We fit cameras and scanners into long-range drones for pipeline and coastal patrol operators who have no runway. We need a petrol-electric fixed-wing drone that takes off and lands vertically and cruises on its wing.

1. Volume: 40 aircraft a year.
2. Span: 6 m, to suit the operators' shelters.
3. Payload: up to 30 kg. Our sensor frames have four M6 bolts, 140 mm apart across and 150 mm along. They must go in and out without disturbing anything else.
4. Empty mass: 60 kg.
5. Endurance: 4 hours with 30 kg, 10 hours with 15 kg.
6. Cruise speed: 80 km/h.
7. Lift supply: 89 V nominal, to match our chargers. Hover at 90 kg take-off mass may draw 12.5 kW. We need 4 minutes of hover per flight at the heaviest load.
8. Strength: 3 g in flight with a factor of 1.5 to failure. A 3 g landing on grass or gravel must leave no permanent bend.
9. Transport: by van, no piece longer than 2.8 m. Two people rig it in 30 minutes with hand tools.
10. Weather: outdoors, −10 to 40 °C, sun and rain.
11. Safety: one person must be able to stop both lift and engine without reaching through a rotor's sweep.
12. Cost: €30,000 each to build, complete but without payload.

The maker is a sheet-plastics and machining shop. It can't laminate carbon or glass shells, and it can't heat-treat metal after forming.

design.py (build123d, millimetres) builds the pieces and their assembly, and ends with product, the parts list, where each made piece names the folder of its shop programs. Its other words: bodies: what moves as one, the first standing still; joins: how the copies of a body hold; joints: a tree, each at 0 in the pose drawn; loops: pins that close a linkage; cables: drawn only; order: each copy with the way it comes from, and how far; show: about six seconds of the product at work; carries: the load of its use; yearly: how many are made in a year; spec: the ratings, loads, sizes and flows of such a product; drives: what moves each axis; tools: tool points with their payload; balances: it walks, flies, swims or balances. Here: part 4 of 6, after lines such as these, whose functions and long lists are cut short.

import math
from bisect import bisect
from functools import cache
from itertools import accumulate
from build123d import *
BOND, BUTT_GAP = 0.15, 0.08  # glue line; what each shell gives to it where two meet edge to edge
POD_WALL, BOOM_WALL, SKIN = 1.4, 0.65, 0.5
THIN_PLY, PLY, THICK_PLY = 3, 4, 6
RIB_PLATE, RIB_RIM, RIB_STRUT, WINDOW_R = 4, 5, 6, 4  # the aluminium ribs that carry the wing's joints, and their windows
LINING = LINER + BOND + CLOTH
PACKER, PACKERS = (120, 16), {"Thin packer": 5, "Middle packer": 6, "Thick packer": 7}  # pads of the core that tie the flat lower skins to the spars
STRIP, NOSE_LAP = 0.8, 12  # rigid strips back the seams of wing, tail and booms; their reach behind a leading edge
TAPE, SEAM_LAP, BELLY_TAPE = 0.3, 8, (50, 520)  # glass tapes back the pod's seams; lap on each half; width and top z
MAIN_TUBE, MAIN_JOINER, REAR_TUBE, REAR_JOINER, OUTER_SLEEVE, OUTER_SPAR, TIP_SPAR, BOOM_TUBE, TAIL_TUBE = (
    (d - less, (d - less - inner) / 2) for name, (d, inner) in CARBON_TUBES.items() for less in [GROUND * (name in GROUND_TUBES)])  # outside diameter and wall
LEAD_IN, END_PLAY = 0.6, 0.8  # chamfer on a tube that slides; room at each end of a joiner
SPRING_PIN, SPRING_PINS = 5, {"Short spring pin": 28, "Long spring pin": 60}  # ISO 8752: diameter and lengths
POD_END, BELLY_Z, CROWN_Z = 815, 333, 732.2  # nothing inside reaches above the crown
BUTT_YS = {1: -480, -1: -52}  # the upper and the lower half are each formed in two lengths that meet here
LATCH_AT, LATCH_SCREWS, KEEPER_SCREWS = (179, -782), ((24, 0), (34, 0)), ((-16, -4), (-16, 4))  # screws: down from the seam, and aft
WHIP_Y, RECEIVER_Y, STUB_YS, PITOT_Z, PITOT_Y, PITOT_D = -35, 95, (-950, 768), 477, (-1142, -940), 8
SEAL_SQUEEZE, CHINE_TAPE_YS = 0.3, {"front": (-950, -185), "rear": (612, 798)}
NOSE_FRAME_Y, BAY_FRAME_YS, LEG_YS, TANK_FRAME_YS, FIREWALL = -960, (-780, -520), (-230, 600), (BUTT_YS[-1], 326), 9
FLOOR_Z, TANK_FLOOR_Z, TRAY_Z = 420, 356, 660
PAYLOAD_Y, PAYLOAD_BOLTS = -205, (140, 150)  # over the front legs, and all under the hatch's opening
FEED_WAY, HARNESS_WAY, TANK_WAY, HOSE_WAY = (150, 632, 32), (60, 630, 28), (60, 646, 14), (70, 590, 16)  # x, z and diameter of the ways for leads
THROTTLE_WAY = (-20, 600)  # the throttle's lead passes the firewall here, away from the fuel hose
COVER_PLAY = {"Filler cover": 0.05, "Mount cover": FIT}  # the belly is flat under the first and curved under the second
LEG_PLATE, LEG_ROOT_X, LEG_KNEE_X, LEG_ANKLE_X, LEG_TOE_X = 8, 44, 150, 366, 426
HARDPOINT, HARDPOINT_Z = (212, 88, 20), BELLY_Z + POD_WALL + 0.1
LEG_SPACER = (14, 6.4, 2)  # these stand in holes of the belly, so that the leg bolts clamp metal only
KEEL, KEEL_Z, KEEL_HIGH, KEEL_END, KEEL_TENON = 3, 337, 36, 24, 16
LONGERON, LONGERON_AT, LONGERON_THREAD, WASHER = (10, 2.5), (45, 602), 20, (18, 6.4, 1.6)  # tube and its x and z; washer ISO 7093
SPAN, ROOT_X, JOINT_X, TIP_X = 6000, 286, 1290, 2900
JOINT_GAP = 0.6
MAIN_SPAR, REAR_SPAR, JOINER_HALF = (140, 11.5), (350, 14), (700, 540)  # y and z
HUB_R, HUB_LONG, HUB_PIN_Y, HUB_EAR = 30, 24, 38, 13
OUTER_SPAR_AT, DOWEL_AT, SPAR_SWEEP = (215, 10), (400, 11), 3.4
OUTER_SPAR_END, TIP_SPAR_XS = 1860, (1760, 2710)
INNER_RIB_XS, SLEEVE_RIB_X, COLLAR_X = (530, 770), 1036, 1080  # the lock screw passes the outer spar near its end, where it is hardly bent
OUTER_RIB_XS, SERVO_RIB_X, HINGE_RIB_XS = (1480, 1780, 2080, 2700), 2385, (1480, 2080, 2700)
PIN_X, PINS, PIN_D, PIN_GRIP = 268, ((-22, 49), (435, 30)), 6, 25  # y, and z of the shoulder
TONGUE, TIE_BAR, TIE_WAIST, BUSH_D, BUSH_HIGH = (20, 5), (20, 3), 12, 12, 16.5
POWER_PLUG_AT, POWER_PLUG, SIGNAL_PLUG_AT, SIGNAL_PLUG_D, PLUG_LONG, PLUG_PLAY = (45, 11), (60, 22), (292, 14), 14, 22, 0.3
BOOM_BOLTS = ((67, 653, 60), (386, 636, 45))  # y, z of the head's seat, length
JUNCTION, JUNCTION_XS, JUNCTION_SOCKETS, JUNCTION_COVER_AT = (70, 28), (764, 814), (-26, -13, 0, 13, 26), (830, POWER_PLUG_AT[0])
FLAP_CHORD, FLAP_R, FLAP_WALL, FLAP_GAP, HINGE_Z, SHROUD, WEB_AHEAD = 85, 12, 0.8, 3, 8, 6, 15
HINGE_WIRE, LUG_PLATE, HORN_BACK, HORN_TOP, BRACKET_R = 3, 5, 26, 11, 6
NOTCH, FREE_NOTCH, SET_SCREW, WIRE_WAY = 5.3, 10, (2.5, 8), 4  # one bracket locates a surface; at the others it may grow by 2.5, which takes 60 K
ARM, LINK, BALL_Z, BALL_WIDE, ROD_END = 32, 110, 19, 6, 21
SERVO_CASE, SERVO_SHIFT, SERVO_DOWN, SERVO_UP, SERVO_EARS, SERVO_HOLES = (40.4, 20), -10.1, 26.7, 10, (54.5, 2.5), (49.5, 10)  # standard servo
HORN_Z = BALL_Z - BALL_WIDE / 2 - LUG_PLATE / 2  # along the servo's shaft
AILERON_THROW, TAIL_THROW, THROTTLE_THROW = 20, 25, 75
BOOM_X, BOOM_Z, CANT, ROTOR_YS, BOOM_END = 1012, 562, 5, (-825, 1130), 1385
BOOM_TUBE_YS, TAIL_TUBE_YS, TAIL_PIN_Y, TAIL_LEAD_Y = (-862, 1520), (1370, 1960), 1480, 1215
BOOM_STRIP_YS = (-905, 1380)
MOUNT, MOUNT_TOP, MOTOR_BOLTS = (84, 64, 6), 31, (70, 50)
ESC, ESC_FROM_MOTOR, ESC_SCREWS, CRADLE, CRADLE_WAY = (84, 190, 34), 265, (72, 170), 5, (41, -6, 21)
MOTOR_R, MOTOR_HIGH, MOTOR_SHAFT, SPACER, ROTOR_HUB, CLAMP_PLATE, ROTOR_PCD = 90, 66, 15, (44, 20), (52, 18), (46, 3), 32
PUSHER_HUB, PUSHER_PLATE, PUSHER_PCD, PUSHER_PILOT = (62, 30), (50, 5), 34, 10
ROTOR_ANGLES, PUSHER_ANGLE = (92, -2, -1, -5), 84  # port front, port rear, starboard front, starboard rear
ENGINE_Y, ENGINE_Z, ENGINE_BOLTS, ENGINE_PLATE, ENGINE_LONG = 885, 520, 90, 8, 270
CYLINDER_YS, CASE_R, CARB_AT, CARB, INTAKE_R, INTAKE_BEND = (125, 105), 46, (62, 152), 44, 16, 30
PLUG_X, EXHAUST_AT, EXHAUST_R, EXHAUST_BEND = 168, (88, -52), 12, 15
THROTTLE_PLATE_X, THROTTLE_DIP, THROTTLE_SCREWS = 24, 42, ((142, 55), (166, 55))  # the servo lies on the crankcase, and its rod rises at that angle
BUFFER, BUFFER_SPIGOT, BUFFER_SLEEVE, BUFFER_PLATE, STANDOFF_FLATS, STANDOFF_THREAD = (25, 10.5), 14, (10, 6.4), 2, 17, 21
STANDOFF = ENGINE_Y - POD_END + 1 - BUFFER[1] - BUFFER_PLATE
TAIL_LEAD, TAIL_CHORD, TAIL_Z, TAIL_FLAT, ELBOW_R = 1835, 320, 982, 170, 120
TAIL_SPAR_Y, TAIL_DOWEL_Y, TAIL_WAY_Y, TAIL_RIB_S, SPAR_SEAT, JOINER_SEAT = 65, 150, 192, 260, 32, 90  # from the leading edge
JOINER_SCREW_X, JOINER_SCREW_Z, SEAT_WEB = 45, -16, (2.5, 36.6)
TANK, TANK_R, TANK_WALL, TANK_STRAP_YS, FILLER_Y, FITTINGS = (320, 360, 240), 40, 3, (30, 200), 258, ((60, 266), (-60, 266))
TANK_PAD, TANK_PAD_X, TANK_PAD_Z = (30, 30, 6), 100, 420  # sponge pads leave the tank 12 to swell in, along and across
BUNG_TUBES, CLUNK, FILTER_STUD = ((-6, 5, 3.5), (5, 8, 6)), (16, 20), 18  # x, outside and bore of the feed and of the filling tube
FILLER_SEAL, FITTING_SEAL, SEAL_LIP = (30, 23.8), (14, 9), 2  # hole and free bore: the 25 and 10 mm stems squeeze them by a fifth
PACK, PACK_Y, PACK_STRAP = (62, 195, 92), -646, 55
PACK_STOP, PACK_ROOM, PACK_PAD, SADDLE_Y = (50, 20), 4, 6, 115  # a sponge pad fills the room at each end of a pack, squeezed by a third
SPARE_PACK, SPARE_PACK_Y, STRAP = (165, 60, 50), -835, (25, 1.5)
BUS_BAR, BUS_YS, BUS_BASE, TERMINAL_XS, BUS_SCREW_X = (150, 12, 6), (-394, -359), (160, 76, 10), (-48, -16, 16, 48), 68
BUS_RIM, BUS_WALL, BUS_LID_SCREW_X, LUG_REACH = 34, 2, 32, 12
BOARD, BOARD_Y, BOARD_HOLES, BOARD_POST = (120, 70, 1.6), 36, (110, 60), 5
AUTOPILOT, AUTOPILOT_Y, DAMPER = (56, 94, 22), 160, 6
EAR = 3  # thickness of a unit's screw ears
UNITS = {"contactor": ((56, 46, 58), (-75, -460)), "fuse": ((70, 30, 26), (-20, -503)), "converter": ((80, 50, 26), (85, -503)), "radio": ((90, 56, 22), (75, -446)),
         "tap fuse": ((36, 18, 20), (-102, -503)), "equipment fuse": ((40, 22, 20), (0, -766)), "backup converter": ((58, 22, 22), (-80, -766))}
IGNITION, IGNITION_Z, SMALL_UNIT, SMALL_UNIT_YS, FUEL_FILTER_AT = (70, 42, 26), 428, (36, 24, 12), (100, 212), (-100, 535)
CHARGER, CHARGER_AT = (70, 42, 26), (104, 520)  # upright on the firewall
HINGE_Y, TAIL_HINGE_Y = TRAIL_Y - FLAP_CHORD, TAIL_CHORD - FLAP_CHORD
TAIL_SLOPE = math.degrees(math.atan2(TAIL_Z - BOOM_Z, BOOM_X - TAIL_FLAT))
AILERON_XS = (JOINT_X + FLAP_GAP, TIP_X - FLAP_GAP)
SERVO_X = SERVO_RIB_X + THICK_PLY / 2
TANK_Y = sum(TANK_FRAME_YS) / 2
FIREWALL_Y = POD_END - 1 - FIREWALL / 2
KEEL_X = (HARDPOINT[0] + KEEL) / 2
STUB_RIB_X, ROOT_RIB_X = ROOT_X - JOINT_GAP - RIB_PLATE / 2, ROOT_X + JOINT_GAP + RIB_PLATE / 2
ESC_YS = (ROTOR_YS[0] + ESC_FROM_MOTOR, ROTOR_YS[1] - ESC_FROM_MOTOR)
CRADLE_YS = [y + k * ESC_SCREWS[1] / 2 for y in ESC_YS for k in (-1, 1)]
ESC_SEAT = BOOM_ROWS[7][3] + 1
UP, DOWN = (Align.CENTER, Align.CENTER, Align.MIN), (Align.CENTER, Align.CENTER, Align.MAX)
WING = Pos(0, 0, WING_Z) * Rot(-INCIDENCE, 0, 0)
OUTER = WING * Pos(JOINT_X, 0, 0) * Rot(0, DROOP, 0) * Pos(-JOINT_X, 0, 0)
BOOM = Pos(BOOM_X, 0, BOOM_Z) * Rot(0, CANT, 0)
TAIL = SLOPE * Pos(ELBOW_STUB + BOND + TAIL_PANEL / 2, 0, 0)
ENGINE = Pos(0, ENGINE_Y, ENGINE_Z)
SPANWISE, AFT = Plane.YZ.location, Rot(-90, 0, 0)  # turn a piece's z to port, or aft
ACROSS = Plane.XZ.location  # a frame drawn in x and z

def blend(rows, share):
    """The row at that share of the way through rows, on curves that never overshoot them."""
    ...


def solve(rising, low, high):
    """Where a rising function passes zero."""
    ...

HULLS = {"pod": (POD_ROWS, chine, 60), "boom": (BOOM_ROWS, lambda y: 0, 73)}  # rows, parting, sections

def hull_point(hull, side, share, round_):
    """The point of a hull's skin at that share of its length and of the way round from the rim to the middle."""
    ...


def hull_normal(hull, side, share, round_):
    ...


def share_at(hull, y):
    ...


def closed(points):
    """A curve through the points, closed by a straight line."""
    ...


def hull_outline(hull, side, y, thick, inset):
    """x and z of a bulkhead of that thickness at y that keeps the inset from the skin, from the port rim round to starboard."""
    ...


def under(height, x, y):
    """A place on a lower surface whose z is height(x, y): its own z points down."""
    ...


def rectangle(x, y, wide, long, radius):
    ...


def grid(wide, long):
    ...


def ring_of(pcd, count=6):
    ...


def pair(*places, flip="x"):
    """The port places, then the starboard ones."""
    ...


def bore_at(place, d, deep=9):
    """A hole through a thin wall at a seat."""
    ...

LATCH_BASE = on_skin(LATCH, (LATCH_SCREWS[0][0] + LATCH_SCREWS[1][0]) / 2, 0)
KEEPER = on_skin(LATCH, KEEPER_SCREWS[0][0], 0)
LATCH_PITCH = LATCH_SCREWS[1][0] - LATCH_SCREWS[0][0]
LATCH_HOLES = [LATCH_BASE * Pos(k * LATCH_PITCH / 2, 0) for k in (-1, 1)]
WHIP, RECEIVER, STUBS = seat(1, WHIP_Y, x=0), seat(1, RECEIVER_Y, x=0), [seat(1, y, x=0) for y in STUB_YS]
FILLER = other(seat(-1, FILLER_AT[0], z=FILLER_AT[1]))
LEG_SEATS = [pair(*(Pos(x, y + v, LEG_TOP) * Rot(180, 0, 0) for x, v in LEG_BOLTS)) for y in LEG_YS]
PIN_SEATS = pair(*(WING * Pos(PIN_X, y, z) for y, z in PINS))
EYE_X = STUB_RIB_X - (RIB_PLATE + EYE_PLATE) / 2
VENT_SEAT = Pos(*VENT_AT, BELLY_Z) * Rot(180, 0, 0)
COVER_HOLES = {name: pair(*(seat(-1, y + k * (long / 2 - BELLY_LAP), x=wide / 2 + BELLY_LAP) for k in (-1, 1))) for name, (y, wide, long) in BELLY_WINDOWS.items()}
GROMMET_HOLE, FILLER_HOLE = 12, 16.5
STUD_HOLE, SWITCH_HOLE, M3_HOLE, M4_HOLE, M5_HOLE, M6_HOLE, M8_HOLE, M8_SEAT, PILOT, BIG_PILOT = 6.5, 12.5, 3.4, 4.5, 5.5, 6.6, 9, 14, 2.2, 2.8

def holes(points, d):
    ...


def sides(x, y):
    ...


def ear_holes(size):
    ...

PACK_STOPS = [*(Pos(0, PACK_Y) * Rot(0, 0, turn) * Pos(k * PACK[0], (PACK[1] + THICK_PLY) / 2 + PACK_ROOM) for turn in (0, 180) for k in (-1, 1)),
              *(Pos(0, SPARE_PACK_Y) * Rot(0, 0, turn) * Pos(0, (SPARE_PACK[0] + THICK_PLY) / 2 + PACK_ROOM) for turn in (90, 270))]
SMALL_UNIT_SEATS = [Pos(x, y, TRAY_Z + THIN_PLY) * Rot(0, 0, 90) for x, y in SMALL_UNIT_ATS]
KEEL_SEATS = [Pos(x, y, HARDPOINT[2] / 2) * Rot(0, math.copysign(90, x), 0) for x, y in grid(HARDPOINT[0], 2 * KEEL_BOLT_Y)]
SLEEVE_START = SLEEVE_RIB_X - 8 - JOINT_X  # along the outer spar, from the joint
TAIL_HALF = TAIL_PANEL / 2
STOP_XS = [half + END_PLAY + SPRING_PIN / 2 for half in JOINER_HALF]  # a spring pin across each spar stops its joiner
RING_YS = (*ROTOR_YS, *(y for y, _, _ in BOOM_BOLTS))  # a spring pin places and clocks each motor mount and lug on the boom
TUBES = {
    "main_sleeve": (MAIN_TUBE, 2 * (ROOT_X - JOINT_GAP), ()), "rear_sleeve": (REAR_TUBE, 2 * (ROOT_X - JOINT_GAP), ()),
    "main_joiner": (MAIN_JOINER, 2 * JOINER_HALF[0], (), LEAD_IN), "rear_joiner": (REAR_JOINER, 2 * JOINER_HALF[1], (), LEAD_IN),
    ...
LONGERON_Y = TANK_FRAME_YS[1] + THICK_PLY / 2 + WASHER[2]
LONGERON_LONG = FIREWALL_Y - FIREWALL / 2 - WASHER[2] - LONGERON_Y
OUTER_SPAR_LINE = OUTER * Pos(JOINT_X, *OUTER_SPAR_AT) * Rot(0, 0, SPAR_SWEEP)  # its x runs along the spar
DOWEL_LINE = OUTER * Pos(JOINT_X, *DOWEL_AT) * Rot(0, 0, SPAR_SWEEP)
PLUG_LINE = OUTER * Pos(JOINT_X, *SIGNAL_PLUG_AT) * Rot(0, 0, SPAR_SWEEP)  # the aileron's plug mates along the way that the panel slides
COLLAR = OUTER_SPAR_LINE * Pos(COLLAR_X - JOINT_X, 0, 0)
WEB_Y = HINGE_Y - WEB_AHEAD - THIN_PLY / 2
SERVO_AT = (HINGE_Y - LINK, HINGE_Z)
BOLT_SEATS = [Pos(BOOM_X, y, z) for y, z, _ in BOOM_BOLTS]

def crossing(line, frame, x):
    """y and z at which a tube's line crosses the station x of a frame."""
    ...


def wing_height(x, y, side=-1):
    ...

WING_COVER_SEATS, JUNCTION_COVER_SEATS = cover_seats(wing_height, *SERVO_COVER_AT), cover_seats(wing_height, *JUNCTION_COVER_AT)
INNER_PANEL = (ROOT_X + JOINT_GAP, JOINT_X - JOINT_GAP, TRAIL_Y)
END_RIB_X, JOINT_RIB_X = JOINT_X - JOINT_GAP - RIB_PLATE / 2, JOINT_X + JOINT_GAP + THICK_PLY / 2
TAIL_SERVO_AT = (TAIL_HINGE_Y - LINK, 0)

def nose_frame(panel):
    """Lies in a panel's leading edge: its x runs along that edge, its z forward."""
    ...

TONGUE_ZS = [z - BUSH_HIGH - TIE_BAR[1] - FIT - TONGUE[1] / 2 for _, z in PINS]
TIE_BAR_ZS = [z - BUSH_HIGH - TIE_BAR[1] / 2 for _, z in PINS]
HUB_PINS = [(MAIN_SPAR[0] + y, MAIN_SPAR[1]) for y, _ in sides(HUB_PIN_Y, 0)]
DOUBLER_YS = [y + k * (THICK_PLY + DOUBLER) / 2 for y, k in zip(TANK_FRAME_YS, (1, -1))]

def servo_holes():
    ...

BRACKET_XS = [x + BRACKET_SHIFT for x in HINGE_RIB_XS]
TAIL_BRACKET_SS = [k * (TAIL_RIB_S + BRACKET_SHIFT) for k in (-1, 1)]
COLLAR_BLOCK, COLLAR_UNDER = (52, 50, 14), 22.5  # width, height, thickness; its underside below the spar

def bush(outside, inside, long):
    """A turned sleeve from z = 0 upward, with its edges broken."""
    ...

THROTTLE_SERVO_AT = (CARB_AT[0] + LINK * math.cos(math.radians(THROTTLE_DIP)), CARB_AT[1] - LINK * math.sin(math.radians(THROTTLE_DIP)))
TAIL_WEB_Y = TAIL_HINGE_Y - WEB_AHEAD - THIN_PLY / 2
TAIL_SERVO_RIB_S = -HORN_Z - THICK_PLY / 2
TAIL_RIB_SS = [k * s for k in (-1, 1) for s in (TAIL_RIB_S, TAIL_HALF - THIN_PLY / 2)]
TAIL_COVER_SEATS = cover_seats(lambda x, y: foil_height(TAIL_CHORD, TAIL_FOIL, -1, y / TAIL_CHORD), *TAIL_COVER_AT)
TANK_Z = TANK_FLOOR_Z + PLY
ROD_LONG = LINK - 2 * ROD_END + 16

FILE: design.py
def connector(outline, nose, male):
    """One half of a keyed connector: its mating face looks along +z and lies just under z = 0."""
    with BuildPart() as half:
        extrude(outline.moved(Pos(0, 0, -JOINT_GAP)), amount=PLUG_LONG, dir=(0, 0, -1))
        with BuildSketch(Plane.XY.offset(-JOINT_GAP)):
            add(nose)
            if not male:
                offset(amount=PLUG_PLAY, kind=Kind.INTERSECTION)
        extrude(amount=9 + JOINT_GAP if male else -9, mode=Mode.ADD if male else Mode.SUBTRACT)
        if male:
            chamfer(half.faces().sort_by(Axis.Z)[-1].edges(), LEAD_IN)
    return half.part


def power_nose():
    with BuildSketch() as nose:
        Trapezoid(POWER_PLUG[0] - 10, POWER_PLUG[1] - 8, 75)
    return nose.sketch


def signal_nose():
    with BuildSketch() as nose:
        Circle(SIGNAL_PLUG_D / 2 - 2.5)
        with Locations((0, SIGNAL_PLUG_D / 2 - 2.5)):
            Rectangle(10, 2, mode=Mode.SUBTRACT)
    return nose.sketch


def make_power_socket():
    return connector(rectangle(0, 0, *POWER_PLUG, 6), power_nose(), False)


def make_power_plug():
    return connector(rectangle(0, 0, *POWER_PLUG, 6), power_nose(), True)


def make_signal_socket():
    return connector(holes([(0, 0)], SIGNAL_PLUG_D), signal_nose(), False)


def make_signal_plug():
    return connector(holes([(0, 0)], SIGNAL_PLUG_D), signal_nose(), True)


def make_junction():
    """The wing's leads enter at z = 0; the boom's leads plug into the keyed sockets at its other end, beside the two fuses."""
    long = JUNCTION_XS[1] - JUNCTION_XS[0]
    with BuildPart() as block:
        extrude(rectangle(0, 0, *JUNCTION, 6), amount=long)
        with BuildSketch(Plane.XY.offset(long)):
            with Locations(*((x, 0) for x in JUNCTION_SOCKETS)):
                Trapezoid(11, 12, 80)
        extrude(amount=-2, mode=Mode.SUBTRACT)
    return block.part


def brick(size, radius=4):
    with BuildPart() as case:
        Box(*size, align=UP)
        fillet(case.edges().filter_by(Axis.Z), radius)
        chamfer(case.faces().sort_by(Axis.Z)[-1].edges(), 1)
    return case.part


def eared(size):
    """A bought unit's case with a screw ear at each end."""
    with BuildPart() as case:
        add(brick(size))
        with BuildSketch():
            SlotCenterToCenter(size[0] + 12, 12)
            add(holes(ear_holes(size), M3_HOLE), mode=Mode.SUBTRACT)
        extrude(amount=EAR)
    return case.part


def make_contactor():
    return eared(UNITS["contactor"][0])


def make_fuse():
    return eared(UNITS["fuse"][0])


def make_tap_fuse():
    return eared(UNITS["tap fuse"][0])


def make_converter():
    return eared(UNITS["converter"][0])


def make_radio():
    return eared(UNITS["radio"][0])


def make_equipment_fuse():
    return eared(UNITS["equipment fuse"][0])


def make_backup_converter():
    return eared(UNITS["backup converter"][0])


def make_charger():
    return eared(CHARGER)


def make_ignition_box():
    return eared(IGNITION)


def make_small_unit():
    return eared(SMALL_UNIT)


def make_autopilot():
    return brick(AUTOPILOT, 5)


def make_lift_pack():
    return brick(PACK)

def make_equipment_pack():
    return brick(SPARE_PACK)


def strap(wide, high, radius, under=0):
    """A closed band in x and z round a load that stands on z = 0, and round the shelf under it."""
    with BuildPart() as band:
        with BuildSketch(Plane.XZ):
            with Locations((0, (high - under) / 2)):
                RectangleRounded(wide + 2 * STRAP[1], high + under + 2 * STRAP[1], radius + STRAP[1])
                RectangleRounded(wide, high + under, radius, mode=Mode.SUBTRACT)
        extrude(amount=STRAP[0] / 2, both=True)
        with Locations((wide / 2 + STRAP[1], 0, high / 2)):
            Box(3, STRAP[0] + 4, 16, align=(Align.MIN, Align.CENTER, Align.CENTER))  # buckle
    return band.part


def make_pack_strap():
    return strap(4 * PACK[0], PACK[2], 0.5, PLY)


def make_equipment_strap():
    return strap(SPARE_PACK[1], SPARE_PACK[2], 0.5, PLY)


def make_tank_strap():
    return strap(TANK[0], TANK[2], TANK_R, PLY)


def turned(*profile):
    """A round unit from its radii and heights."""
    with BuildPart() as unit:
        with BuildSketch(Plane.XZ):
            Polygon((0, profile[0][1]), *profile, (0, profile[-1][1]), align=None)
        revolve(axis=Axis.Z)
    return unit.part


def ring(bore_d, *profile):
    """A round unit with a bore."""
    with BuildPart() as unit:
        add(turned(*profile))
        Cylinder(bore_d / 2, 100, mode=Mode.SUBTRACT)
    return unit.part


def tank_seal(hole, bore_d):
    """A rubber bush that snaps into the tank's wall, drawn with its free bore."""
    r = hole / 2
    return ring(bore_d, (r - 0.5, -TANK_WALL - SEAL_LIP), (r + 1, -TANK_WALL), (r, -TANK_WALL), (r, 0), (r + 3, 0), (r + 3, SEAL_LIP))


def make_filler_seal():
    return tank_seal(*FILLER_SEAL)


def make_fitting_seal():
    return tank_seal(*FITTING_SEAL)


BARB_Z, STUB_HIGH, BUNG_UNDER = -TANK_WALL - 2 * SEAL_LIP - 0.1, 12, 22  # a fitting's barb snaps behind its seal
FITTING = [(4.4, BARB_Z - 4), (5.5, BARB_Z), (5, BARB_Z), (5, 0), (9, 0), (9, 4), (2.5, 4), (2.5, STUB_HIGH)]
FILLER_THREAD, FILLER_DEEP = (16, 1, 12), 26


def make_filler():
    """A dry-break coupling in the pod's side, with its cap. The tank is filled and drained through it by a pump."""
    d, _, long = FILLER_THREAD
    return turned((4, -FILLER_DEEP), (4, -long), (d / 2, -long), (d / 2, 0), (12, 0), (12, 2), (10, 2), (10, 10), (9, 11))


def make_fuel_pickup():
    """The tank's bung, with a tube for the clunk's line and one for the filler's."""
    with BuildPart() as bung:
        add(turned((11.7, BARB_Z - 6), (13.1, BARB_Z), (12.5, BARB_Z), (12.5, 0), (22, 0), (22, 4)))
        for x, d, bore_d in BUNG_TUBES:
            with Locations((x, 0, STUB_HIGH)):
                Cylinder(d / 2, STUB_HIGH + BUNG_UNDER, align=DOWN)
                Cylinder(bore_d / 2, STUB_HIGH + BUNG_UNDER, align=DOWN, mode=Mode.SUBTRACT)
    return bung.part


def make_clunk():
    """A weighted felt strainer on a limp line, which follows the fuel about the tank."""
    r, half = CLUNK[0] / 2, CLUNK[1] / 2
    return turned((r - 2, -half), (r, 2 - half), (r, half - 6), (2.5, half - 4), (2.5, half))


def make_level_sender():
    """A capacitive probe that reaches to the tank's floor."""
    return turned((3, TANK_WALL + 3 - TANK[2] - SEAL_LIP), (3, BARB_Z - 6), *FITTING[:-3], (9, STUB_HIGH))


def make_vent_valve():
    return turned((4, BARB_Z - 6), *FITTING)


def make_fuel_filter():
    """Stands on its own stud; the hoses join at its top."""
    return turned((3, -FILTER_STUD), (3, 0), (13, 0), (13, 30), (10, 34))


STUD = 11


def make_whip():
    return turned((3, -STUD), (3, 0), (8, 0), (8, 5), (6, 5), (6, 28), (9, 30), (9, 42), (10.5, 46), (9.5, 110), (7, 306), (5, 310))


def make_stub_antenna():
    with BuildPart() as antenna:
        add(turned((3, -STUD), (3, 0), (21, 0), (21, 20), (17, 25), (16, 74), (13, 78)))
        with Locations(Pos(18, 0, 7) * SPANWISE):  # the boss of its base's lock screw
            Cylinder(5.5, 12, align=UP)
            with Locations((0, 0, 12)):
                Cylinder(2.5, 2, align=DOWN, mode=Mode.SUBTRACT)
    return antenna.part


def make_receiver():
    with BuildPart() as puck:
        add(brick((58, 58, 20), 8))
        Cylinder(3, STUD, align=DOWN)
    return puck.part


def make_pitot():
    return turned((3, 0), (PITOT_D / 2, 1), (PITOT_D / 2, PITOT_Y[1] - PITOT_Y[0] - 22), (1.5, PITOT_Y[1] - PITOT_Y[0]))


def make_switch():
    with BuildPart() as switch:
        Box(18, 30, 22, align=DOWN)
        Cylinder(6, 11, align=UP)
        with Locations(Pos(0, 0, 8) * Rot(8, 0, 0)):
            Cone(2, 3, 20, align=UP)
    return switch.part


def make_latch():
    """A toggle latch, shut: its bail reaches toward -x, over the keeper's hook."""
    pivot, hook = Vector(-15, 0, 4), (LATCH_BASE.inverse() * KEEPER * Pos(8.7, 0, 3)).position
    way = Vector(hook.X, 0, hook.Z) - pivot
    with BuildPart() as latch:
        with BuildSketch(Plane.XZ):
            Polygon((-20, 0), (11, 0), (11, 4), (-2, 7), (-20, 7), align=None)
        extrude(amount=8, both=True)
        with Locations((1, 0, 1.2)):
            Box(20, 11, 10, align=UP, mode=Mode.SUBTRACT)
        with Locations(*sides(LATCH_PITCH / 2, 0)):
            Hole(M3_HOLE / 2)
        with BuildSketch(Plane(pivot, way, way.cross(Vector(0, -1, 0)))):
            add(rectangle(way.length / 2, 0, way.length + 1.5, 19, 3))
            add(rectangle(way.length / 2, 0, way.length - 1.5, 16.2, 1.5), mode=Mode.SUBTRACT)
        extrude(amount=0.75, both=True)
    return latch.part


def make_keeper():
    with BuildPart() as keeper:
        with BuildSketch():
            RectangleRounded(9, 16, 2)
            add(holes([(0, y) for _, y in KEEPER_SCREWS], M3_HOLE), mode=Mode.SUBTRACT)
        extrude(amount=1.2)
        with Locations((4, 0, 0.6)):
            Box(7, 10, 0.6, align=(Align.MIN, Align.CENTER, Align.MIN))
        with Locations((10.5, 0, 0.6)):
            Box(1.2, 10, 7, align=UP)
    return keeper.part


def make_fastener():
    """A panel screw with a wide slotted head."""
    with BuildPart() as fastener:
        add(turned((2.5, -12), (2.5, 0), (14, 0), (14, 1), (11, 2.5), (6, 2.5), (5, 5)))
        with Locations((0, 0, 5)):
            Box(1.5, 12, 4, mode=Mode.SUBTRACT)
    return fastener.part


ANCHORS = {3: (0.5, 13, 5, 0.9), 5: (0.8, 20, 7, 4), 6: (1, 20, 8, 5)}  # by thread: pitch, base, height, grams
ANCHOR_NUTS = {"Unit nut": 3, "Cover nut": 3, "Belly nut": 3, "Anchor nut": 5, "Firewall nut": 6, "Payload nut": 6, "Antenna nut": 6}


@cache
def make_anchor_nut(d):
    """A self-locking nut on a base that is bonded where no spanner reaches."""
    _, base, high, _ = ANCHORS[d]
    return ring(d, (base / 2, 0), (base / 2, 1.2), (0.9 * d, 1.2), (0.9 * d, high))


def make_lanyard_tab():
    with BuildPart() as tab:
        with BuildSketch():
            with Locations((-5, 0)):
                SlotCenterToCenter(10, 8)
            Circle(M3_HOLE / 2, mode=Mode.SUBTRACT)
        extrude(amount=1.2)
        with Locations((-11, 0, 1)):
            Box(8, 5, 4, align=UP)
    return tab.part


def make_cable_lug():
    """A crimped ring lug; the cable enters at -y."""
    with BuildPart() as lug:
        with BuildSketch():
            with Locations((0, -5)):
                SlotCenterToCenter(10, 12, 90)
            Circle(2.65, mode=Mode.SUBTRACT)
        extrude(amount=2)
        with Locations(Pos(0, -LUG_REACH, 1)):
            Cylinder(5, 16, align=UP)
    return lug.part


def make_grommet():
    r, panel = GROMMET_HOLE / 2, 1.5
    return ring(8, (r - 0.5, -panel - 2), (r + 0.7, -panel), (r, -panel), (r, 0), (r + 2, 0), (r + 1, 2))


def make_firewall_grommet():
    r = HOSE_WAY[2] / 2
    return ring(12.5, (r - 0.5, -FIREWALL - 2), (r + 1, -FIREWALL), (r, -FIREWALL), (r, 0), (r + 3, 0), (r + 2, 2))


def make_frame_grommet():
    """Lines a fuel hose's hole in the rear tank frame."""
    r = TANK_WAY[2] / 2
    return ring(10, (r - 0.5, -THICK_PLY - 2), (r + 1, -THICK_PLY), (r, -THICK_PLY), (r, 0), (r + 3, 0), (r + 2, 2))


def make_board_post():
    return bush(6, 3.2, BOARD_POST)


# ---------------------------------------------------------------- what backs the seams of pod and booms

def hull_wide(hull, side, share, z, inset):
    """Half the width inside a hull's upper or lower half, at the height z."""
    round_ = solve(lambda r: side * (hull_point(hull, side, share, r).Z - z), 0, 1)
    return hull_point(hull, side, share, round_).X - inset / hull_normal(hull, side, share, round_).X


def parting_lap(hull, wall, thick, ys, count, hand):
    """Laps the seam between a hull's two halves."""
    (first, last), sections = (share_at(hull, y) for y in ys), []
    for k in range(count + 1):
        share = first + (last - first) * k / count
        y = blend(HULLS[hull][0], share)[0]
        seam = HULLS[hull][1](y)
        levels = [(seam + rise, halves) for rise, halves in ((-SEAM_LAP, (-1,)), (0, (-1, 1)), (SEAM_LAP, (1,)))]
        outer = [(min(hull_wide(hull, side, share, z, wall + BOND) for side in halves), z) for z, halves in levels]
        sections.append(Wire.make_polygon([(hand * x, y, z) for x, z in outer + [(x - thick, z) for x, z in outer[::-1]]]))
    with BuildPart() as lap:
        add(Solid.make_loft(sections))
    return lap.part


def make_chine_tape(end, hand):
    """Laid wet, and pressed on by hand through the hatch or the belly's hand hole. A latch's lower screw hole is opened through it."""
    ys = CHINE_TAPE_YS[end]
    with BuildPart() as tape:
        add(parting_lap("pod", POD_WALL, TAPE, ys, round((ys[1] - ys[0]) / 20), hand))
        add([bore_at(place, M3_HOLE) for place in pair(*LATCH_HOLES)], mode=Mode.SUBTRACT)
    return tape.part


def make_boom_strip(hand):
    """Sprung to the curve and clamped in the open lower shell until it has cured. It then stands as a lip on which the upper shell closes."""
    return parting_lap("boom", BOOM_WALL, STRIP, BOOM_STRIP_YS, 120, hand)


def make_belly_tape():
    """Laps the butt joint of the pod's lower half, under the front tank frame."""
    def layer(inset, reach):
        ys = [BUTT_YS[-1] + k * reach for k in (-1, 0, 1)]
        return Solid.make_loft([closed([(x, y, z) for x, z in hull_outline("pod", -1, y, 0, inset)]) for y in ys])
    with BuildPart() as tape:
        add(layer(POD_WALL + BOND, BELLY_TAPE[0] / 2 + 1))
        with Locations((0, BUTT_YS[-1], 0)):
            Box(2 * ROOT_X, *BELLY_TAPE, align=UP, mode=Mode.INTERSECT)
        add(layer(POD_WALL + BOND + TAPE, BELLY_TAPE[0] / 2 + 2), mode=Mode.SUBTRACT)
    return tape.part


# ---------------------------------------------------------------- standard fasteners

HEADS = {"ISO4762": {4: (7, 4), 5: (8.5, 5), 6: (10, 6), 8: (13, 8)}, "ISO7380": {3: (5.7, 1.65), 4: (7.6, 2.2), 5: (9.5, 2.75), 6: (10.5, 3.3)}, "TAPPING": {2.9: (5.5, 2.4), 3.5: (6.6, 2.9)}}
# Each screw: standard, thread, length
SCREWS = {"Rotor screw": ("ISO4762", 4, 50), "Motor screw": ("ISO4762", 6, 16), "Front boom bolt": ("ISO4762", 8, BOOM_BOLTS[0][2]), "Rear boom bolt": ("ISO4762", 8, BOOM_BOLTS[1][2]),
          "Leg bolt": ("ISO7380", 6, 20), "Mount bolt": ("ISO4762", 6, 50), "Pusher bolt": ("ISO4762", 5, 45), "Engine bolt": ("ISO4762", 6, 20), "Spar screw": ("ISO4762", 5, 50), "Link screw": ("ISO7380", 3, 10),
          "Latch screw": ("ISO7380", 3, 8), "Plate screw": ("ISO4762", 4, 12), "Terminal screw": ("ISO7380", 5, 8), "Small screw": ("TAPPING", 2.9, 9.5),
          "Unit screw": ("ISO7380", 3, 12), "Board screw": ("ISO7380", 3, 16), "Controller screw": ("TAPPING", 3.5, 13), "Bar screw": ("TAPPING", 2.9, 13),
          "Servo screw": ("ISO7380", 3, 16), "Throttle screw": ("ISO7380", 3, 6), "Cover screw": ("ISO7380", 3, 8), "Joiner screw": ("ISO7380", 4, 8),
          "Keel bolt": ("ISO7380", 6, 12), "Longeron bolt": ("ISO7380", 6, 25), "Belly screw": ("ISO7380", 3, 8)}


@cache
def make_screw(name):
    standard, d, long = SCREWS[name]
    head, high = HEADS[standard][d]
    crown = {"ISO4762": 0.45, "ISO7380": 0.22, "TAPPING": 0.33}[standard] * head
    point = 0.8 * d if standard == "TAPPING" else 0.1 * d
    with BuildPart() as screw:
        add(turned((0.1 * d if standard == "TAPPING" else 0.4 * d, -long), (d / 2, point - long), (d / 2, 0), (head / 2, 0), (head / 2, high * (0.9 if standard == "ISO4762" else 0.35)), (crown, high)))
        with BuildSketch(Plane.XY.offset(high)):
            RegularPolygon(d * (0.4 if standard == "ISO4762" else 0.3), 6, major_radius=False)
        extrude(amount=-0.55 * high, mode=Mode.SUBTRACT)
    return screw.part


def make_set_screw():
    d, long = SET_SCREW
    with BuildPart() as screw:
        add(turned((d / 2 - 0.3, -long), (d / 2, 0.3 - long), (d / 2, 0)))
        with BuildSketch():
            RegularPolygon(d / 4, 6, major_radius=False)
        extrude(amount=-d, mode=Mode.SUBTRACT)
    return screw.part


@cache
def make_spring_pin(name):
    """A slotted pin, from z = 0 downward, at the size of its hole."""
    with BuildPart() as pin:
        Cylinder(SPRING_PIN / 2, SPRING_PINS[name], align=DOWN)
        chamfer(pin.edges().filter_by(GeomType.CIRCLE), 0.5)
        Hole(SPRING_PIN / 2 - 1)
        Box(SPRING_PIN, 0.6, SPRING_PINS[name], align=(Align.MIN, Align.CENTER, Align.MAX), mode=Mode.SUBTRACT)
    return pin.part


def nut(d, flats, high, collar=0):
    with BuildPart() as piece:
        with BuildSketch():
            RegularPolygon(flats / 2, 6, major_radius=False)
        extrude(amount=high)
        Cylinder(flats / 2 - 0.3, high + collar, align=UP)
        Cylinder(d / 2, high + collar, align=UP, mode=Mode.SUBTRACT)
    return piece.part


def make_lock_nut():
    return nut(6, 10, 5.2, 1.8)


def make_small_nut():
    return nut(3, 5.5, 2.4, 1.6)


def make_servo_nut():
    return make_small_nut()


def make_jam_nut():
    return nut(3, 5.5, 2.4)


def make_switch_nut():
    return nut(12, 14, 2.5)


def make_filler_nut():
    return nut(FILLER_THREAD[0], 19, 3)


# ---------------------------------------------------------------- where each copy stands; port copies come first

HOME, OVER = Location(), Rot(180, 0, 0)
MOTORS = pair(*(BOOM * Pos(0, y, MOUNT_TOP) for y in ROTOR_YS))
BELLS = [place * Rot(0, 0, angle) for place, angle in zip(MOTORS, ROTOR_ANGLES)]
ROTORS = [place * Pos(0, 0, MOTOR_HIGH + SPACER[1]) for place in BELLS]
CONTROLLERS = pair(BOOM * Pos(0, ESC_YS[0], ESC_SEAT), BOOM * Pos(0, ESC_YS[1], ESC_SEAT) * Rot(0, 0, 180))
CRANK = ENGINE * Pos(0, ENGINE_LONG, 0) * AFT * Rot(0, 0, PUSHER_ANGLE)
FIREWALL_BACK = FIREWALL_Y + FIREWALL / 2
MOUNTS = [Pos(x, FIREWALL_BACK, ENGINE_Z + z) * AFT for x, z in grid(ENGINE_BOLTS, ENGINE_BOLTS)]
FUEL_FILTER = Pos(FUEL_FILTER_AT[0], FIREWALL_BACK, FUEL_FILTER_AT[1]) * AFT
IGNITION_SEAT, CHARGER_SEAT = Pos(0, FIREWALL_BACK, IGNITION_Z) * AFT, Pos(CHARGER_AT[0], FIREWALL_BACK, CHARGER_AT[1]) * AFT * Rot(0, 0, 90)
FLOOR_TOP, TRAY_TOP, TANK_TOP = FLOOR_Z + PLY, TRAY_Z + THIN_PLY, TANK_Z + TANK[2]
UNIT_SEATS = {name: Pos(*at, FLOOR_TOP) for name, (_, at) in UNITS.items()}
BUS = Pos(0, sum(BUS_YS) / 2, FLOOR_TOP)
BUS_TOP = FLOOR_TOP + BUS_BASE[2] + BUS_BAR[2]
LUGS = [Pos(x, BUS_YS[0], BUS_TOP) for x in TERMINAL_XS] + [Pos(x, BUS_YS[1], BUS_TOP) * Rot(0, 0, 180) for x in TERMINAL_XS]
PACK_XS = [PACK[0] * (k - 1.5) for k in range(4)]
BOARD_SEAT = Pos(0, BOARD_Y, TRAY_TOP + BOARD_POST)
ROOT_PLUG, JOINT_PLUG = WING * Pos(ROOT_X, *POWER_PLUG_AT) * SPANWISE, PLUG_LINE * SPANWISE
TAIL_PLUG, FACING = BOOM * Pos(0, TAIL_TUBE_YS[0], 0) * AFT, Rot(0, 180, 0)
FLAP_DIP = math.degrees(math.atan2(HINGE_Z, FLAP_CHORD))

# Each servo link is a parallelogram. Its frame has z along the servo's shaft and x toward the hinge that it works
AILERON_LINK = OUTER * Pos(SERVO_X, *SERVO_AT) * SPANWISE
TAIL_LINK = TAIL * Pos(-HORN_Z, *TAIL_SERVO_AT) * SPANWISE
THROTTLE_LINK = ENGINE * Pos(THROTTLE_PLATE_X, *THROTTLE_SERVO_AT) * SPANWISE * Rot(0, 0, 180 - THROTTLE_DIP)
THROTTLE_SERVO = THROTTLE_LINK * Rot(0, 0, THROTTLE_DIP)
IDLE = -THROTTLE_THROW / 2


def on_links(local, flip="x"):
    """Places on the five links: ailerons and ruddervators port and starboard, then the throttle. local(turn) gives them in a link's frame."""
    surfaces = [place for link in (AILERON_LINK, TAIL_LINK) for place in pair(*(link * spot for spot in local(0)), flip=flip)]
    return surfaces + [THROTTLE_LINK * spot for spot in local(IDLE)]


def balls(turn):
    swing = math.radians(turn)
    return [Pos(ARM * math.sin(swing) + x, -ARM * math.cos(swing), BALL_Z) for x in (0, LINK)]


def ear_screws(_):
    return [Pos(-x, y, SERVO_EARS[1]) for x, y in servo_holes()]


def ribs(frame, *xs):
    return pair(*(frame * Pos(x, 0, 0) * SPANWISE for x in xs), flip="z")


def frame_at(y):
    return [Pos(0, y, 0) * ACROSS]


def inside(place, deep=POD_WALL + 0.05):
    return place * Pos(0, 0, -deep) * OVER


def unit_screws(place, size):
    return [place * Pos(x, y, EAR) for x, y in ear_holes(size)]


FLOOR_SCREWS = [*(p for name, place in UNIT_SEATS.items() for p in unit_screws(place, UNITS[name][0])), *unit_screws(BUS, BUS_BASE)]
COVER_SEATS = pair(*(OUTER * place for place in WING_COVER_SEATS), *(TAIL * place for place in TAIL_COVER_SEATS), *(WING * place for place in JUNCTION_COVER_SEATS))
SHORT_PIN, LONG_PIN = SPRING_PINS.values()
MAIN_STOP_PIN, REAR_STOP_PIN = (WING * Pos(x, y - long / 2, z) * Rot(90, 0, 0) for x, (y, z), long in zip(STOP_XS, (MAIN_SPAR, REAR_SPAR), (LONG_PIN, SHORT_PIN)))
PAD_YS = [TANK_Y + k * (TANK[1] + TANK_PAD[2]) / 2 for k in (-1, 1)]
CLUNK_AT = (0, FILLER_Y, TANK_Z + TANK_WALL + CLUNK[0] / 2)
HARDPOINTS = [Pos(0, y, HARDPOINT_Z) for y in LEG_YS]
BAY_XS = {"inner": (410, 650, 885, 1160), "outer": (1390, 1630, 1960, 2230, 2540)}  # the middles of the bays between the ribs


def packers(name, *spots):
    """Each spot: a wing panel's frame, and x and y under a spar. The pad lies aslant across the spar, which is bedded into it."""
    return pair(*(frame * inside(under(wing_height, x, y), SKIN + 2 * BOND + LINING + PACKERS[name] / 2) * Rot(0, 0, 45 - SPAR_SWEEP * (x > JOINT_X)) for frame, x, y in spots))


UNDER_MAIN, UNDER_REAR = ([(WING, x, y) for x in BAY_XS["inner"]] for y, _ in (MAIN_SPAR, REAR_SPAR))
UNDER_OUTER = [(OUTER, x, crossing(OUTER_SPAR_LINE, OUTER, x)[0]) for x in BAY_XS["outer"]]
LONGERONS = [Pos(x, LONGERON_Y, z) * AFT for x, z in sides(*LONGERON_AT)]
END_WASHERS = [*(place * OVER for place in LONGERONS), *(place * Pos(0, 0, LONGERON_LONG) for place in LONGERONS)]
HEAD_WASHERS = [place * Pos(0, 0, WASHER[2] + thick) for place, thick in zip(END_WASHERS, (THICK_PLY, THICK_PLY, FIREWALL, FIREWALL))]
TRAY_SCREWS = [p for place in SMALL_UNIT_SEATS for p in unit_screws(place, SMALL_UNIT)]
PLACES = {
    **{name: [HOME] for name in ("Front lower shell", "Rear lower shell", "Front upper shell", "Rear upper shell", "Hatch", "Top cover", "Front sill", "Rear sill", "Port sill", "Starboard sill", "Cover sill")},
    "Filler cover": [Pos(0, 0, BELLY_Z - COVER_PLAY["Filler cover"] - POD_WALL / 2)],
    **{name: [HOME] for name in ("Mount cover", "Hatch seal", "Cover seal", "Belly tape", *(f"{hand} {end} tape" for hand in ("Port", "Starboard") for end in CHINE_TAPE_YS))},
    "Arm doubler": pair(*(Pos(0, y, 0) * ACROSS for y in DOUBLER_YS), flip="z"),
    "Tank pad": [*(Pos(x, y, TANK_PAD_Z) * ACROSS for v in PAD_YS for x, y in sides(TANK_PAD_X, v)), *pair(Pos((TANK[0] + TANK_PAD[2]) / 2, SADDLE_Y, TANK_PAD_Z) * SPANWISE),
                 *pair(Pos(TANK_PAD_X, MAIN_SPAR[0], TANK_TOP + TANK_PAD[2] / 2))],
    "Nose frame": frame_at(NOSE_FRAME_Y), "Battery frame": frame_at(BAY_FRAME_YS[0]), "Middle frame": frame_at(BAY_FRAME_YS[1]),
    "Front leg frame": frame_at(LEG_YS[0]), "Rear leg frame": frame_at(LEG_YS[1]), "Firewall": frame_at(FIREWALL_Y),
    "Front tank frame": frame_at(TANK_FRAME_YS[0]), "Rear tank frame": frame_at(TANK_FRAME_YS[1]),
    "Floor": [Pos(0, 0, FLOOR_Z + PLY / 2)], "Tank floor": [Pos(0, 0, TANK_FLOOR_Z + PLY / 2)], "Avionics tray": [Pos(0, 0, TRAY_Z + THIN_PLY / 2)],
    "Tank saddle": frame_at(SADDLE_Y), "Pack stop": [Pos(0, 0, FLOOR_TOP) * place * ACROSS for place in PACK_STOPS],
    "Pack pad": [Pos(0, 0, FLOOR_TOP) * place * Pos(0, -THICK_PLY / 2) for place in PACK_STOPS],
    "Hardpoint": HARDPOINTS, "Front keel": ribs(HOME, KEEL_X), "Rear keel": ribs(HOME, KEEL_X),
    "Keel bolt": [place * spot * Pos(0, 0, KEEL) for place in HARDPOINTS for spot in KEEL_SEATS],
    "Belly screw": [place * Pos(0, 0, 1.2 * COVER_PLAY[name] + POD_WALL) for name, seats in COVER_HOLES.items() for place in seats],
    "Belly nut": [inside(place, POD_WALL + COVER_PLAY[name]) for name, seats in COVER_HOLES.items() for place in seats],
    "Leg": pair(*(Pos(0, y, 0) for y in LEG_YS), flip="y"),
    "Longeron": LONGERONS, "Frame washer": HEAD_WASHERS + END_WASHERS, "Longeron bolt": [place * Pos(0, 0, WASHER[2]) for place in HEAD_WASHERS],
    "Leg spacer": [place * Pos(0, 0, -LEG_SPACER[2]) for seats in LEG_SEATS for place in seats],
    "Leg bolt": [place * Pos(0, 0, LEG_PLATE) for seats in LEG_SEATS for place in seats],
    "Stub rib": ribs(WING, STUB_RIB_X), "Lifting eye": ribs(WING, EYE_X),
    "Main sleeve": [WING * Pos(JOINT_GAP - ROOT_X, *MAIN_SPAR) * SPANWISE], "Rear sleeve": [WING * Pos(JOINT_GAP - ROOT_X, *REAR_SPAR) * SPANWISE],
    "Main joiner": [WING * Pos(-JOINER_HALF[0], *MAIN_SPAR) * SPANWISE], "Rear joiner": [WING * Pos(-JOINER_HALF[1], *REAR_SPAR) * SPANWISE],

    "Tie bar": [WING * Pos(0, y, z) for (y, _), z in zip(PINS, TIE_BAR_ZS)],
    "Pin bush": [place * Pos(0, 0, -BUSH_HIGH) for place in PIN_SEATS], "Wing pin": PIN_SEATS,
    "Tongue": pair(*(WING * Pos(PIN_X, y, z) for (y, _), z in zip(PINS, TONGUE_ZS)), flip="y"),
    "Power socket": pair(ROOT_PLUG), "Power plug": pair(ROOT_PLUG * FACING),
    **{f"{hand} {part}": [WING] for hand in ("Port", "Starboard") for part in ("inner upper skin", "inner lower skin", "junction cover")},
    **{f"{hand} {part}": [place] for hand, place in zip(("Port", "Starboard"), pair(OUTER)) for part in ("outer upper skin", "outer lower skin", "tip", "servo cover")},
    **{f"{hand} {panel} {side} {layer}": [place] for panel, frame in (("root", WING), ("sleeve", WING), ("outer", OUTER)) for hand, place in zip(("Port", "Starboard"), pair(frame))
       for side in ("upper", "lower") for layer in ("liner", "cloth")},
    **{f"{hand} {panel} nose strip": [place] for panel, frame in (("inner", WING), ("outer", OUTER)) for hand, place in zip(("Port", "Starboard"), pair(frame * nose_frame(panel)))},
    "Thin packer": packers("Thin packer", *UNDER_MAIN, UNDER_OUTER[4]), "Middle packer": packers("Middle packer", UNDER_REAR[0], *UNDER_OUTER[:2], UNDER_OUTER[3]),
    "Thick packer": packers("Thick packer", *UNDER_REAR[1:], UNDER_OUTER[2]),
    "Main spar": pair(WING * Pos(INNER_PANEL[0], *MAIN_SPAR) * SPANWISE), "Rear spar": pair(WING * Pos(INNER_PANEL[0], *REAR_SPAR) * SPANWISE),
    "Main bulkhead": pair(TAIL_PLUG * Pos(0, 0, -JOINT_GAP - THICK_PLY / 2)),
    "Spar hub": pair(WING * Pos(ROOT_RIB_X + (RIB_PLATE + HUB_LONG) / 2, *MAIN_SPAR) * SPANWISE),
    "Short spring pin": pair(*(WING * Pos(INNER_PANEL[0], y, z) * SPANWISE * OVER for y, z in HUB_PINS), REAR_STOP_PIN),
    "Long spring pin": pair(MAIN_STOP_PIN, *(BOOM * Pos(LONG_PIN / 2, y, 0) * SPANWISE for y in RING_YS)),
    "Root rib": ribs(WING, ROOT_RIB_X), "First inner rib": ribs(WING, INNER_RIB_XS[0]), "Second inner rib": ribs(WING, INNER_RIB_XS[1]),
    "Boom rib": ribs(HOME, BOOM_X), "Sleeve rib": ribs(WING, SLEEVE_RIB_X), "End rib": ribs(WING, END_RIB_X),
    "Outer sleeve": pair(OUTER_SPAR_LINE * Pos(SLEEVE_START, 0, 0) * Rot(0, 90, 0)), "Outer spar": pair(OUTER_SPAR_LINE * Pos(SLEEVE_START, 0, 0) * Rot(0, 90, 0)),
    "Tip spar": pair(OUTER_SPAR_LINE * Pos(TIP_SPAR_XS[0] - JOINT_X, 0, 0) * Rot(0, 90, 0)),
    "Spar collar": pair(COLLAR * SPANWISE), "Spar screw": pair(COLLAR * Pos(0, 0, -COLLAR_UNDER) * OVER), "Wing dowel": pair(DOWEL_LINE * Pos(-20, 0, 0) * SPANWISE),
    "Signal socket": pair(JOINT_PLUG, TAIL_PLUG), "Signal plug": pair(JOINT_PLUG * FACING, TAIL_PLUG * FACING),
    "Joint rib": ribs(OUTER, JOINT_RIB_X), "Servo rib": ribs(OUTER, SERVO_RIB_X),
    **{f"{which} outer rib": ribs(OUTER, x) for which, x in zip(("First", "Second", "Third", "Last"), OUTER_RIB_XS)},
    "Aileron web": pair(OUTER * Pos(0, WEB_Y, 0) * ACROSS, flip="z"),
    "Aileron": pair(OUTER * Pos(AILERON_XS[0], HINGE_Y, HINGE_Z) * Rot(-FLAP_DIP, 0, 0), flip="z"), "Aileron wire": pair(OUTER * Pos(AILERON_XS[0], HINGE_Y, HINGE_Z) * SPANWISE),
    "Hinge bracket": pair(*(OUTER * Pos(x, HINGE_Y, HINGE_Z) * SPANWISE for x in BRACKET_XS), *(TAIL * Pos(s, TAIL_HINGE_Y, 0) * SPANWISE for s in TAIL_BRACKET_SS), flip="z"),
    "Horn": on_links(lambda turn: [Pos(LINK, 0, HORN_Z)], "z")[:4], "Set screw": on_links(lambda turn: [Pos(LINK, HINGE_WIRE / 2 + SET_SCREW[1], HORN_Z) * AFT])[:4],
    "Servo": [*on_links(lambda turn: [Rot(0, 0, 180)], "y")[:4], THROTTLE_SERVO], "Servo arm": on_links(lambda turn: [Rot(0, 0, turn)]),
    "Rod ball": on_links(balls), "Rod end": on_links(lambda turn: [place * Rot(0, 0, k) for place, k in zip(balls(turn), (0, 180))], "y"),
    "Pushrod": on_links(lambda turn: [balls(turn)[0] * Pos((LINK + ROD_LONG) / 2, 0, 0) * SPANWISE]),
    "Jam nut": on_links(lambda turn: [place * Rot(0, 0, k) * Pos(ROD_END, 0, 0) * SPANWISE for place, k in zip(balls(turn), (0, 180))]),
    "Link screw": on_links(lambda turn: [place * Pos(0, 0, BALL_WIDE / 2) for place in balls(turn)]),
    "Boom tube": pair(BOOM * Pos(0, BOOM_TUBE_YS[0], 0) * AFT), **{name: pair(BOOM) for name in ("Lower boom shell", "Left boom strip", "Right boom strip")},
    **{f"{hand} upper boom shell": [place] for hand, place in zip(("Port", "Starboard"), pair(BOOM))},
    "Boom lug": pair(*(Pos(BOOM_X, y, BOOM_Z) * ACROSS for y, _, _ in BOOM_BOLTS), flip="z"), "Front boom bolt": pair(BOLT_SEATS[0]), "Rear boom bolt": pair(BOLT_SEATS[1]),
    "Motor mount": pair(*(BOOM * Pos(0, y, 0) for y in ROTOR_YS)), "Cradle": pair(*(BOOM * Pos(0, y, 0) for y in CRADLE_YS)),
    "Junction": pair(WING * Pos(JUNCTION_XS[0], *POWER_PLUG_AT) * SPANWISE), "Grommet": pair(BOOM * Pos(-BOOM_TUBE[0] / 2, TAIL_LEAD_Y, 0) * Rot(0, -90, 0)) + [VENT_SEAT],
    "Controller": CONTROLLERS, "Controller screw": [place * Pos(x, y, EAR) for place in CONTROLLERS for x, y in grid(*ESC_SCREWS)],
    "Motor stator": MOTORS, "Motor bell": BELLS, "Motor screw": [place * Pos(x, y, -MOUNT[2]) * OVER for place in MOTORS for x, y in grid(*MOTOR_BOLTS)],
    "Rotor spacer": [place * Pos(0, 0, MOTOR_HIGH) for place in BELLS], "Clockwise rotor": ROTORS[::3], "Anticlockwise rotor": ROTORS[1:3],
    "Rotor plate": [place * Pos(0, 0, ROTOR_HUB[1]) for place in ROTORS],
    "Rotor screw": [place * Pos(x, y, ROTOR_HUB[1] + CLAMP_PLATE[1]) for place in ROTORS for x, y in ring_of(ROTOR_PCD)],
    "Tail tube": pair(TAIL_PLUG), "Tail tube bulkhead": pair(TAIL_PLUG * Pos(0, 0, JOINT_GAP + THICK_PLY / 2)),
    "Tail pin": pair(BOOM * Pos(BOOM_TUBE[0] / 2, TAIL_PIN_Y, 0) * SPANWISE),
    "Tail socket": pair(Pos(BOOM_X, TAIL_LEAD, BOOM_Z) * Rot(0, TAIL_SLOPE, 0), flip="z"),
    "Port elbow": [Pos(0, TAIL_LEAD, TAIL_Z)], "Starboard elbow": [Pos(0, TAIL_LEAD, TAIL_Z)],
    "Tail joiner": [Pos(-TUBES["tail_joiner"][1] / 2, TAIL_LEAD + TAIL_SPAR_Y, TAIL_Z) * SPANWISE * Rot(0, 0, -90)],
    "Joiner screw": pair(Pos(JOINER_SCREW_X, TAIL_LEAD + TAIL_SPAR_Y, TAIL_Z + JOINER_SCREW_Z) * OVER), "Tail dowel": [Pos(-TUBES["tail_dowel"][1] / 2, TAIL_LEAD + TAIL_DOWEL_Y, TAIL_Z) * SPANWISE],
    **{name: pair(TAIL) for name in ("Upper tail skin", "Lower tail skin", "Upper tail liner", "Lower tail liner", "Tail servo cover")},
    "Tail nose strip": pair(TAIL * nose_frame("tail"), flip="y"),
    "Tail spar": pair(TAIL * Pos(-TUBES["tail_spar"][1] / 2, TAIL_SPAR_Y, 0) * SPANWISE), "Tail rib": ribs(TAIL, *TAIL_RIB_SS), "Tail servo rib": ribs(TAIL, TAIL_SERVO_RIB_S),
    "Tail web": pair(TAIL * Pos(0, TAIL_WEB_Y, 0) * ACROSS),
    "Ruddervator": pair(TAIL * Pos(FLAP_GAP - TAIL_HALF, TAIL_HINGE_Y, 0), flip="z"), "Ruddervator wire": pair(TAIL * Pos(TAIL_HALF - FLAP_GAP, TAIL_HINGE_Y, 0) * SPANWISE * OVER),
    "Buffer rubber": [*MOUNTS, *(inside(place, FIREWALL) for place in MOUNTS)], "Buffer sleeve": [place * Pos(0, 0, -FIREWALL - BUFFER[1]) for place in MOUNTS],
    "Buffer plate": [*(place * Pos(0, 0, BUFFER[1]) for place in MOUNTS), *(inside(place, FIREWALL + BUFFER[1]) for place in MOUNTS)],
    "Mount bolt": [inside(place, FIREWALL + BUFFER[1] + BUFFER_PLATE) for place in MOUNTS], "Standoff": [place * Pos(0, 0, BUFFER[1] + BUFFER_PLATE) for place in MOUNTS],
    "Engine bolt": [place * Pos(0, 0, BUFFER[1] + BUFFER_PLATE + STANDOFF + ENGINE_PLATE) for place in MOUNTS],
    "Firewall nut": [inside(FUEL_FILTER, FIREWALL)], "Firewall grommet": [*pair(Pos(HOSE_WAY[0], FIREWALL_BACK, HOSE_WAY[1]) * AFT), Pos(THROTTLE_WAY[0], FIREWALL_BACK, THROTTLE_WAY[1]) * AFT],
    "Frame grommet": [Pos(x, TANK_FRAME_YS[1] + THICK_PLY / 2, TANK_WAY[1]) * AFT for x in (TANK_WAY[0], 0, -TANK_WAY[0])],
    "Lock nut": [inside(STUBS[0], POD_WALL + 0.1)], "Antenna nut": [inside(place, POD_WALL + gap) for place, gap in ((STUBS[1], 0.25), (WHIP, BOND), (RECEIVER, BOND))],
    "Payload nut": [Pos(x, PAYLOAD_Y + y, FLOOR_Z) * OVER for x, y in grid(*PAYLOAD_BOLTS)],
    "Crankcase": [ENGINE], "Generator": [ENGINE], "Crankshaft": [CRANK], "Cylinder": [ENGINE * Pos(0, CYLINDER_YS[0], 0), ENGINE * Pos(0, CYLINDER_YS[1], 0) * Rot(0, 0, 180)],
    "Exhaust stub": [ENGINE * Pos(hand * EXHAUST_AT[0], y, EXHAUST_AT[1]) for hand, y in zip((1, -1), CYLINDER_YS)],
    "Plug cap": [ENGINE * Pos(0, y, 0) * Rot(0, turn, 0) for y, turn in zip(CYLINDER_YS, (0, 180))],
    "Carburettor": [ENGINE * Pos(0, *CARB_AT)], "Filter frame": [ENGINE * Pos(0, 0, CARB_AT[1])], "Filter element": [ENGINE * Pos(0, 0, CARB_AT[1])],
    "Throttle lever": [THROTTLE_LINK * Pos(LINK, 0, BALL_Z - BALL_WIDE / 2) * Rot(0, 0, IDLE)], "Throttle plate": [ENGINE * Pos(THROTTLE_PLATE_X - 1.5, 0, 0) * SPANWISE],
    "Plate screw": [ENGINE * Pos(THROTTLE_PLATE_X, y, z) * SPANWISE for y, z in THROTTLE_SCREWS],
    "Pusher": [CRANK * Pos(0, 0, PUSHER_HUB[1]) * OVER], "Pusher plate": [CRANK * Pos(0, 0, PUSHER_HUB[1])],
    "Pusher bolt": [CRANK * Pos(x, y, PUSHER_HUB[1] + PUSHER_PLATE[1]) for x, y in ring_of(PUSHER_PCD)],
    "Ignition box": [IGNITION_SEAT], "Charger": [CHARGER_SEAT], "Fuel filter": [FUEL_FILTER],
    "Tank": [Pos(0, TANK_Y, TANK_Z)], "Tank strap": [Pos(0, y, TANK_Z) for y in TANK_STRAP_YS], "Fuel pickup": [Pos(0, FILLER_Y, TANK_TOP + SEAL_LIP)],
    "Vent valve": [Pos(*FITTINGS[0], TANK_TOP + SEAL_LIP)], "Level sender": [Pos(*FITTINGS[1], TANK_TOP + SEAL_LIP)],
    "Clunk": [Pos(*CLUNK_AT) * Rot(90, 0, 0)], "Filler": [FILLER], "Filler nut": [inside(FILLER, POD_WALL + 0.15)],
    "Filler seal": [Pos(0, FILLER_Y, TANK_TOP)], "Fitting seal": [Pos(x, y, TANK_TOP) for x, y in FITTINGS],
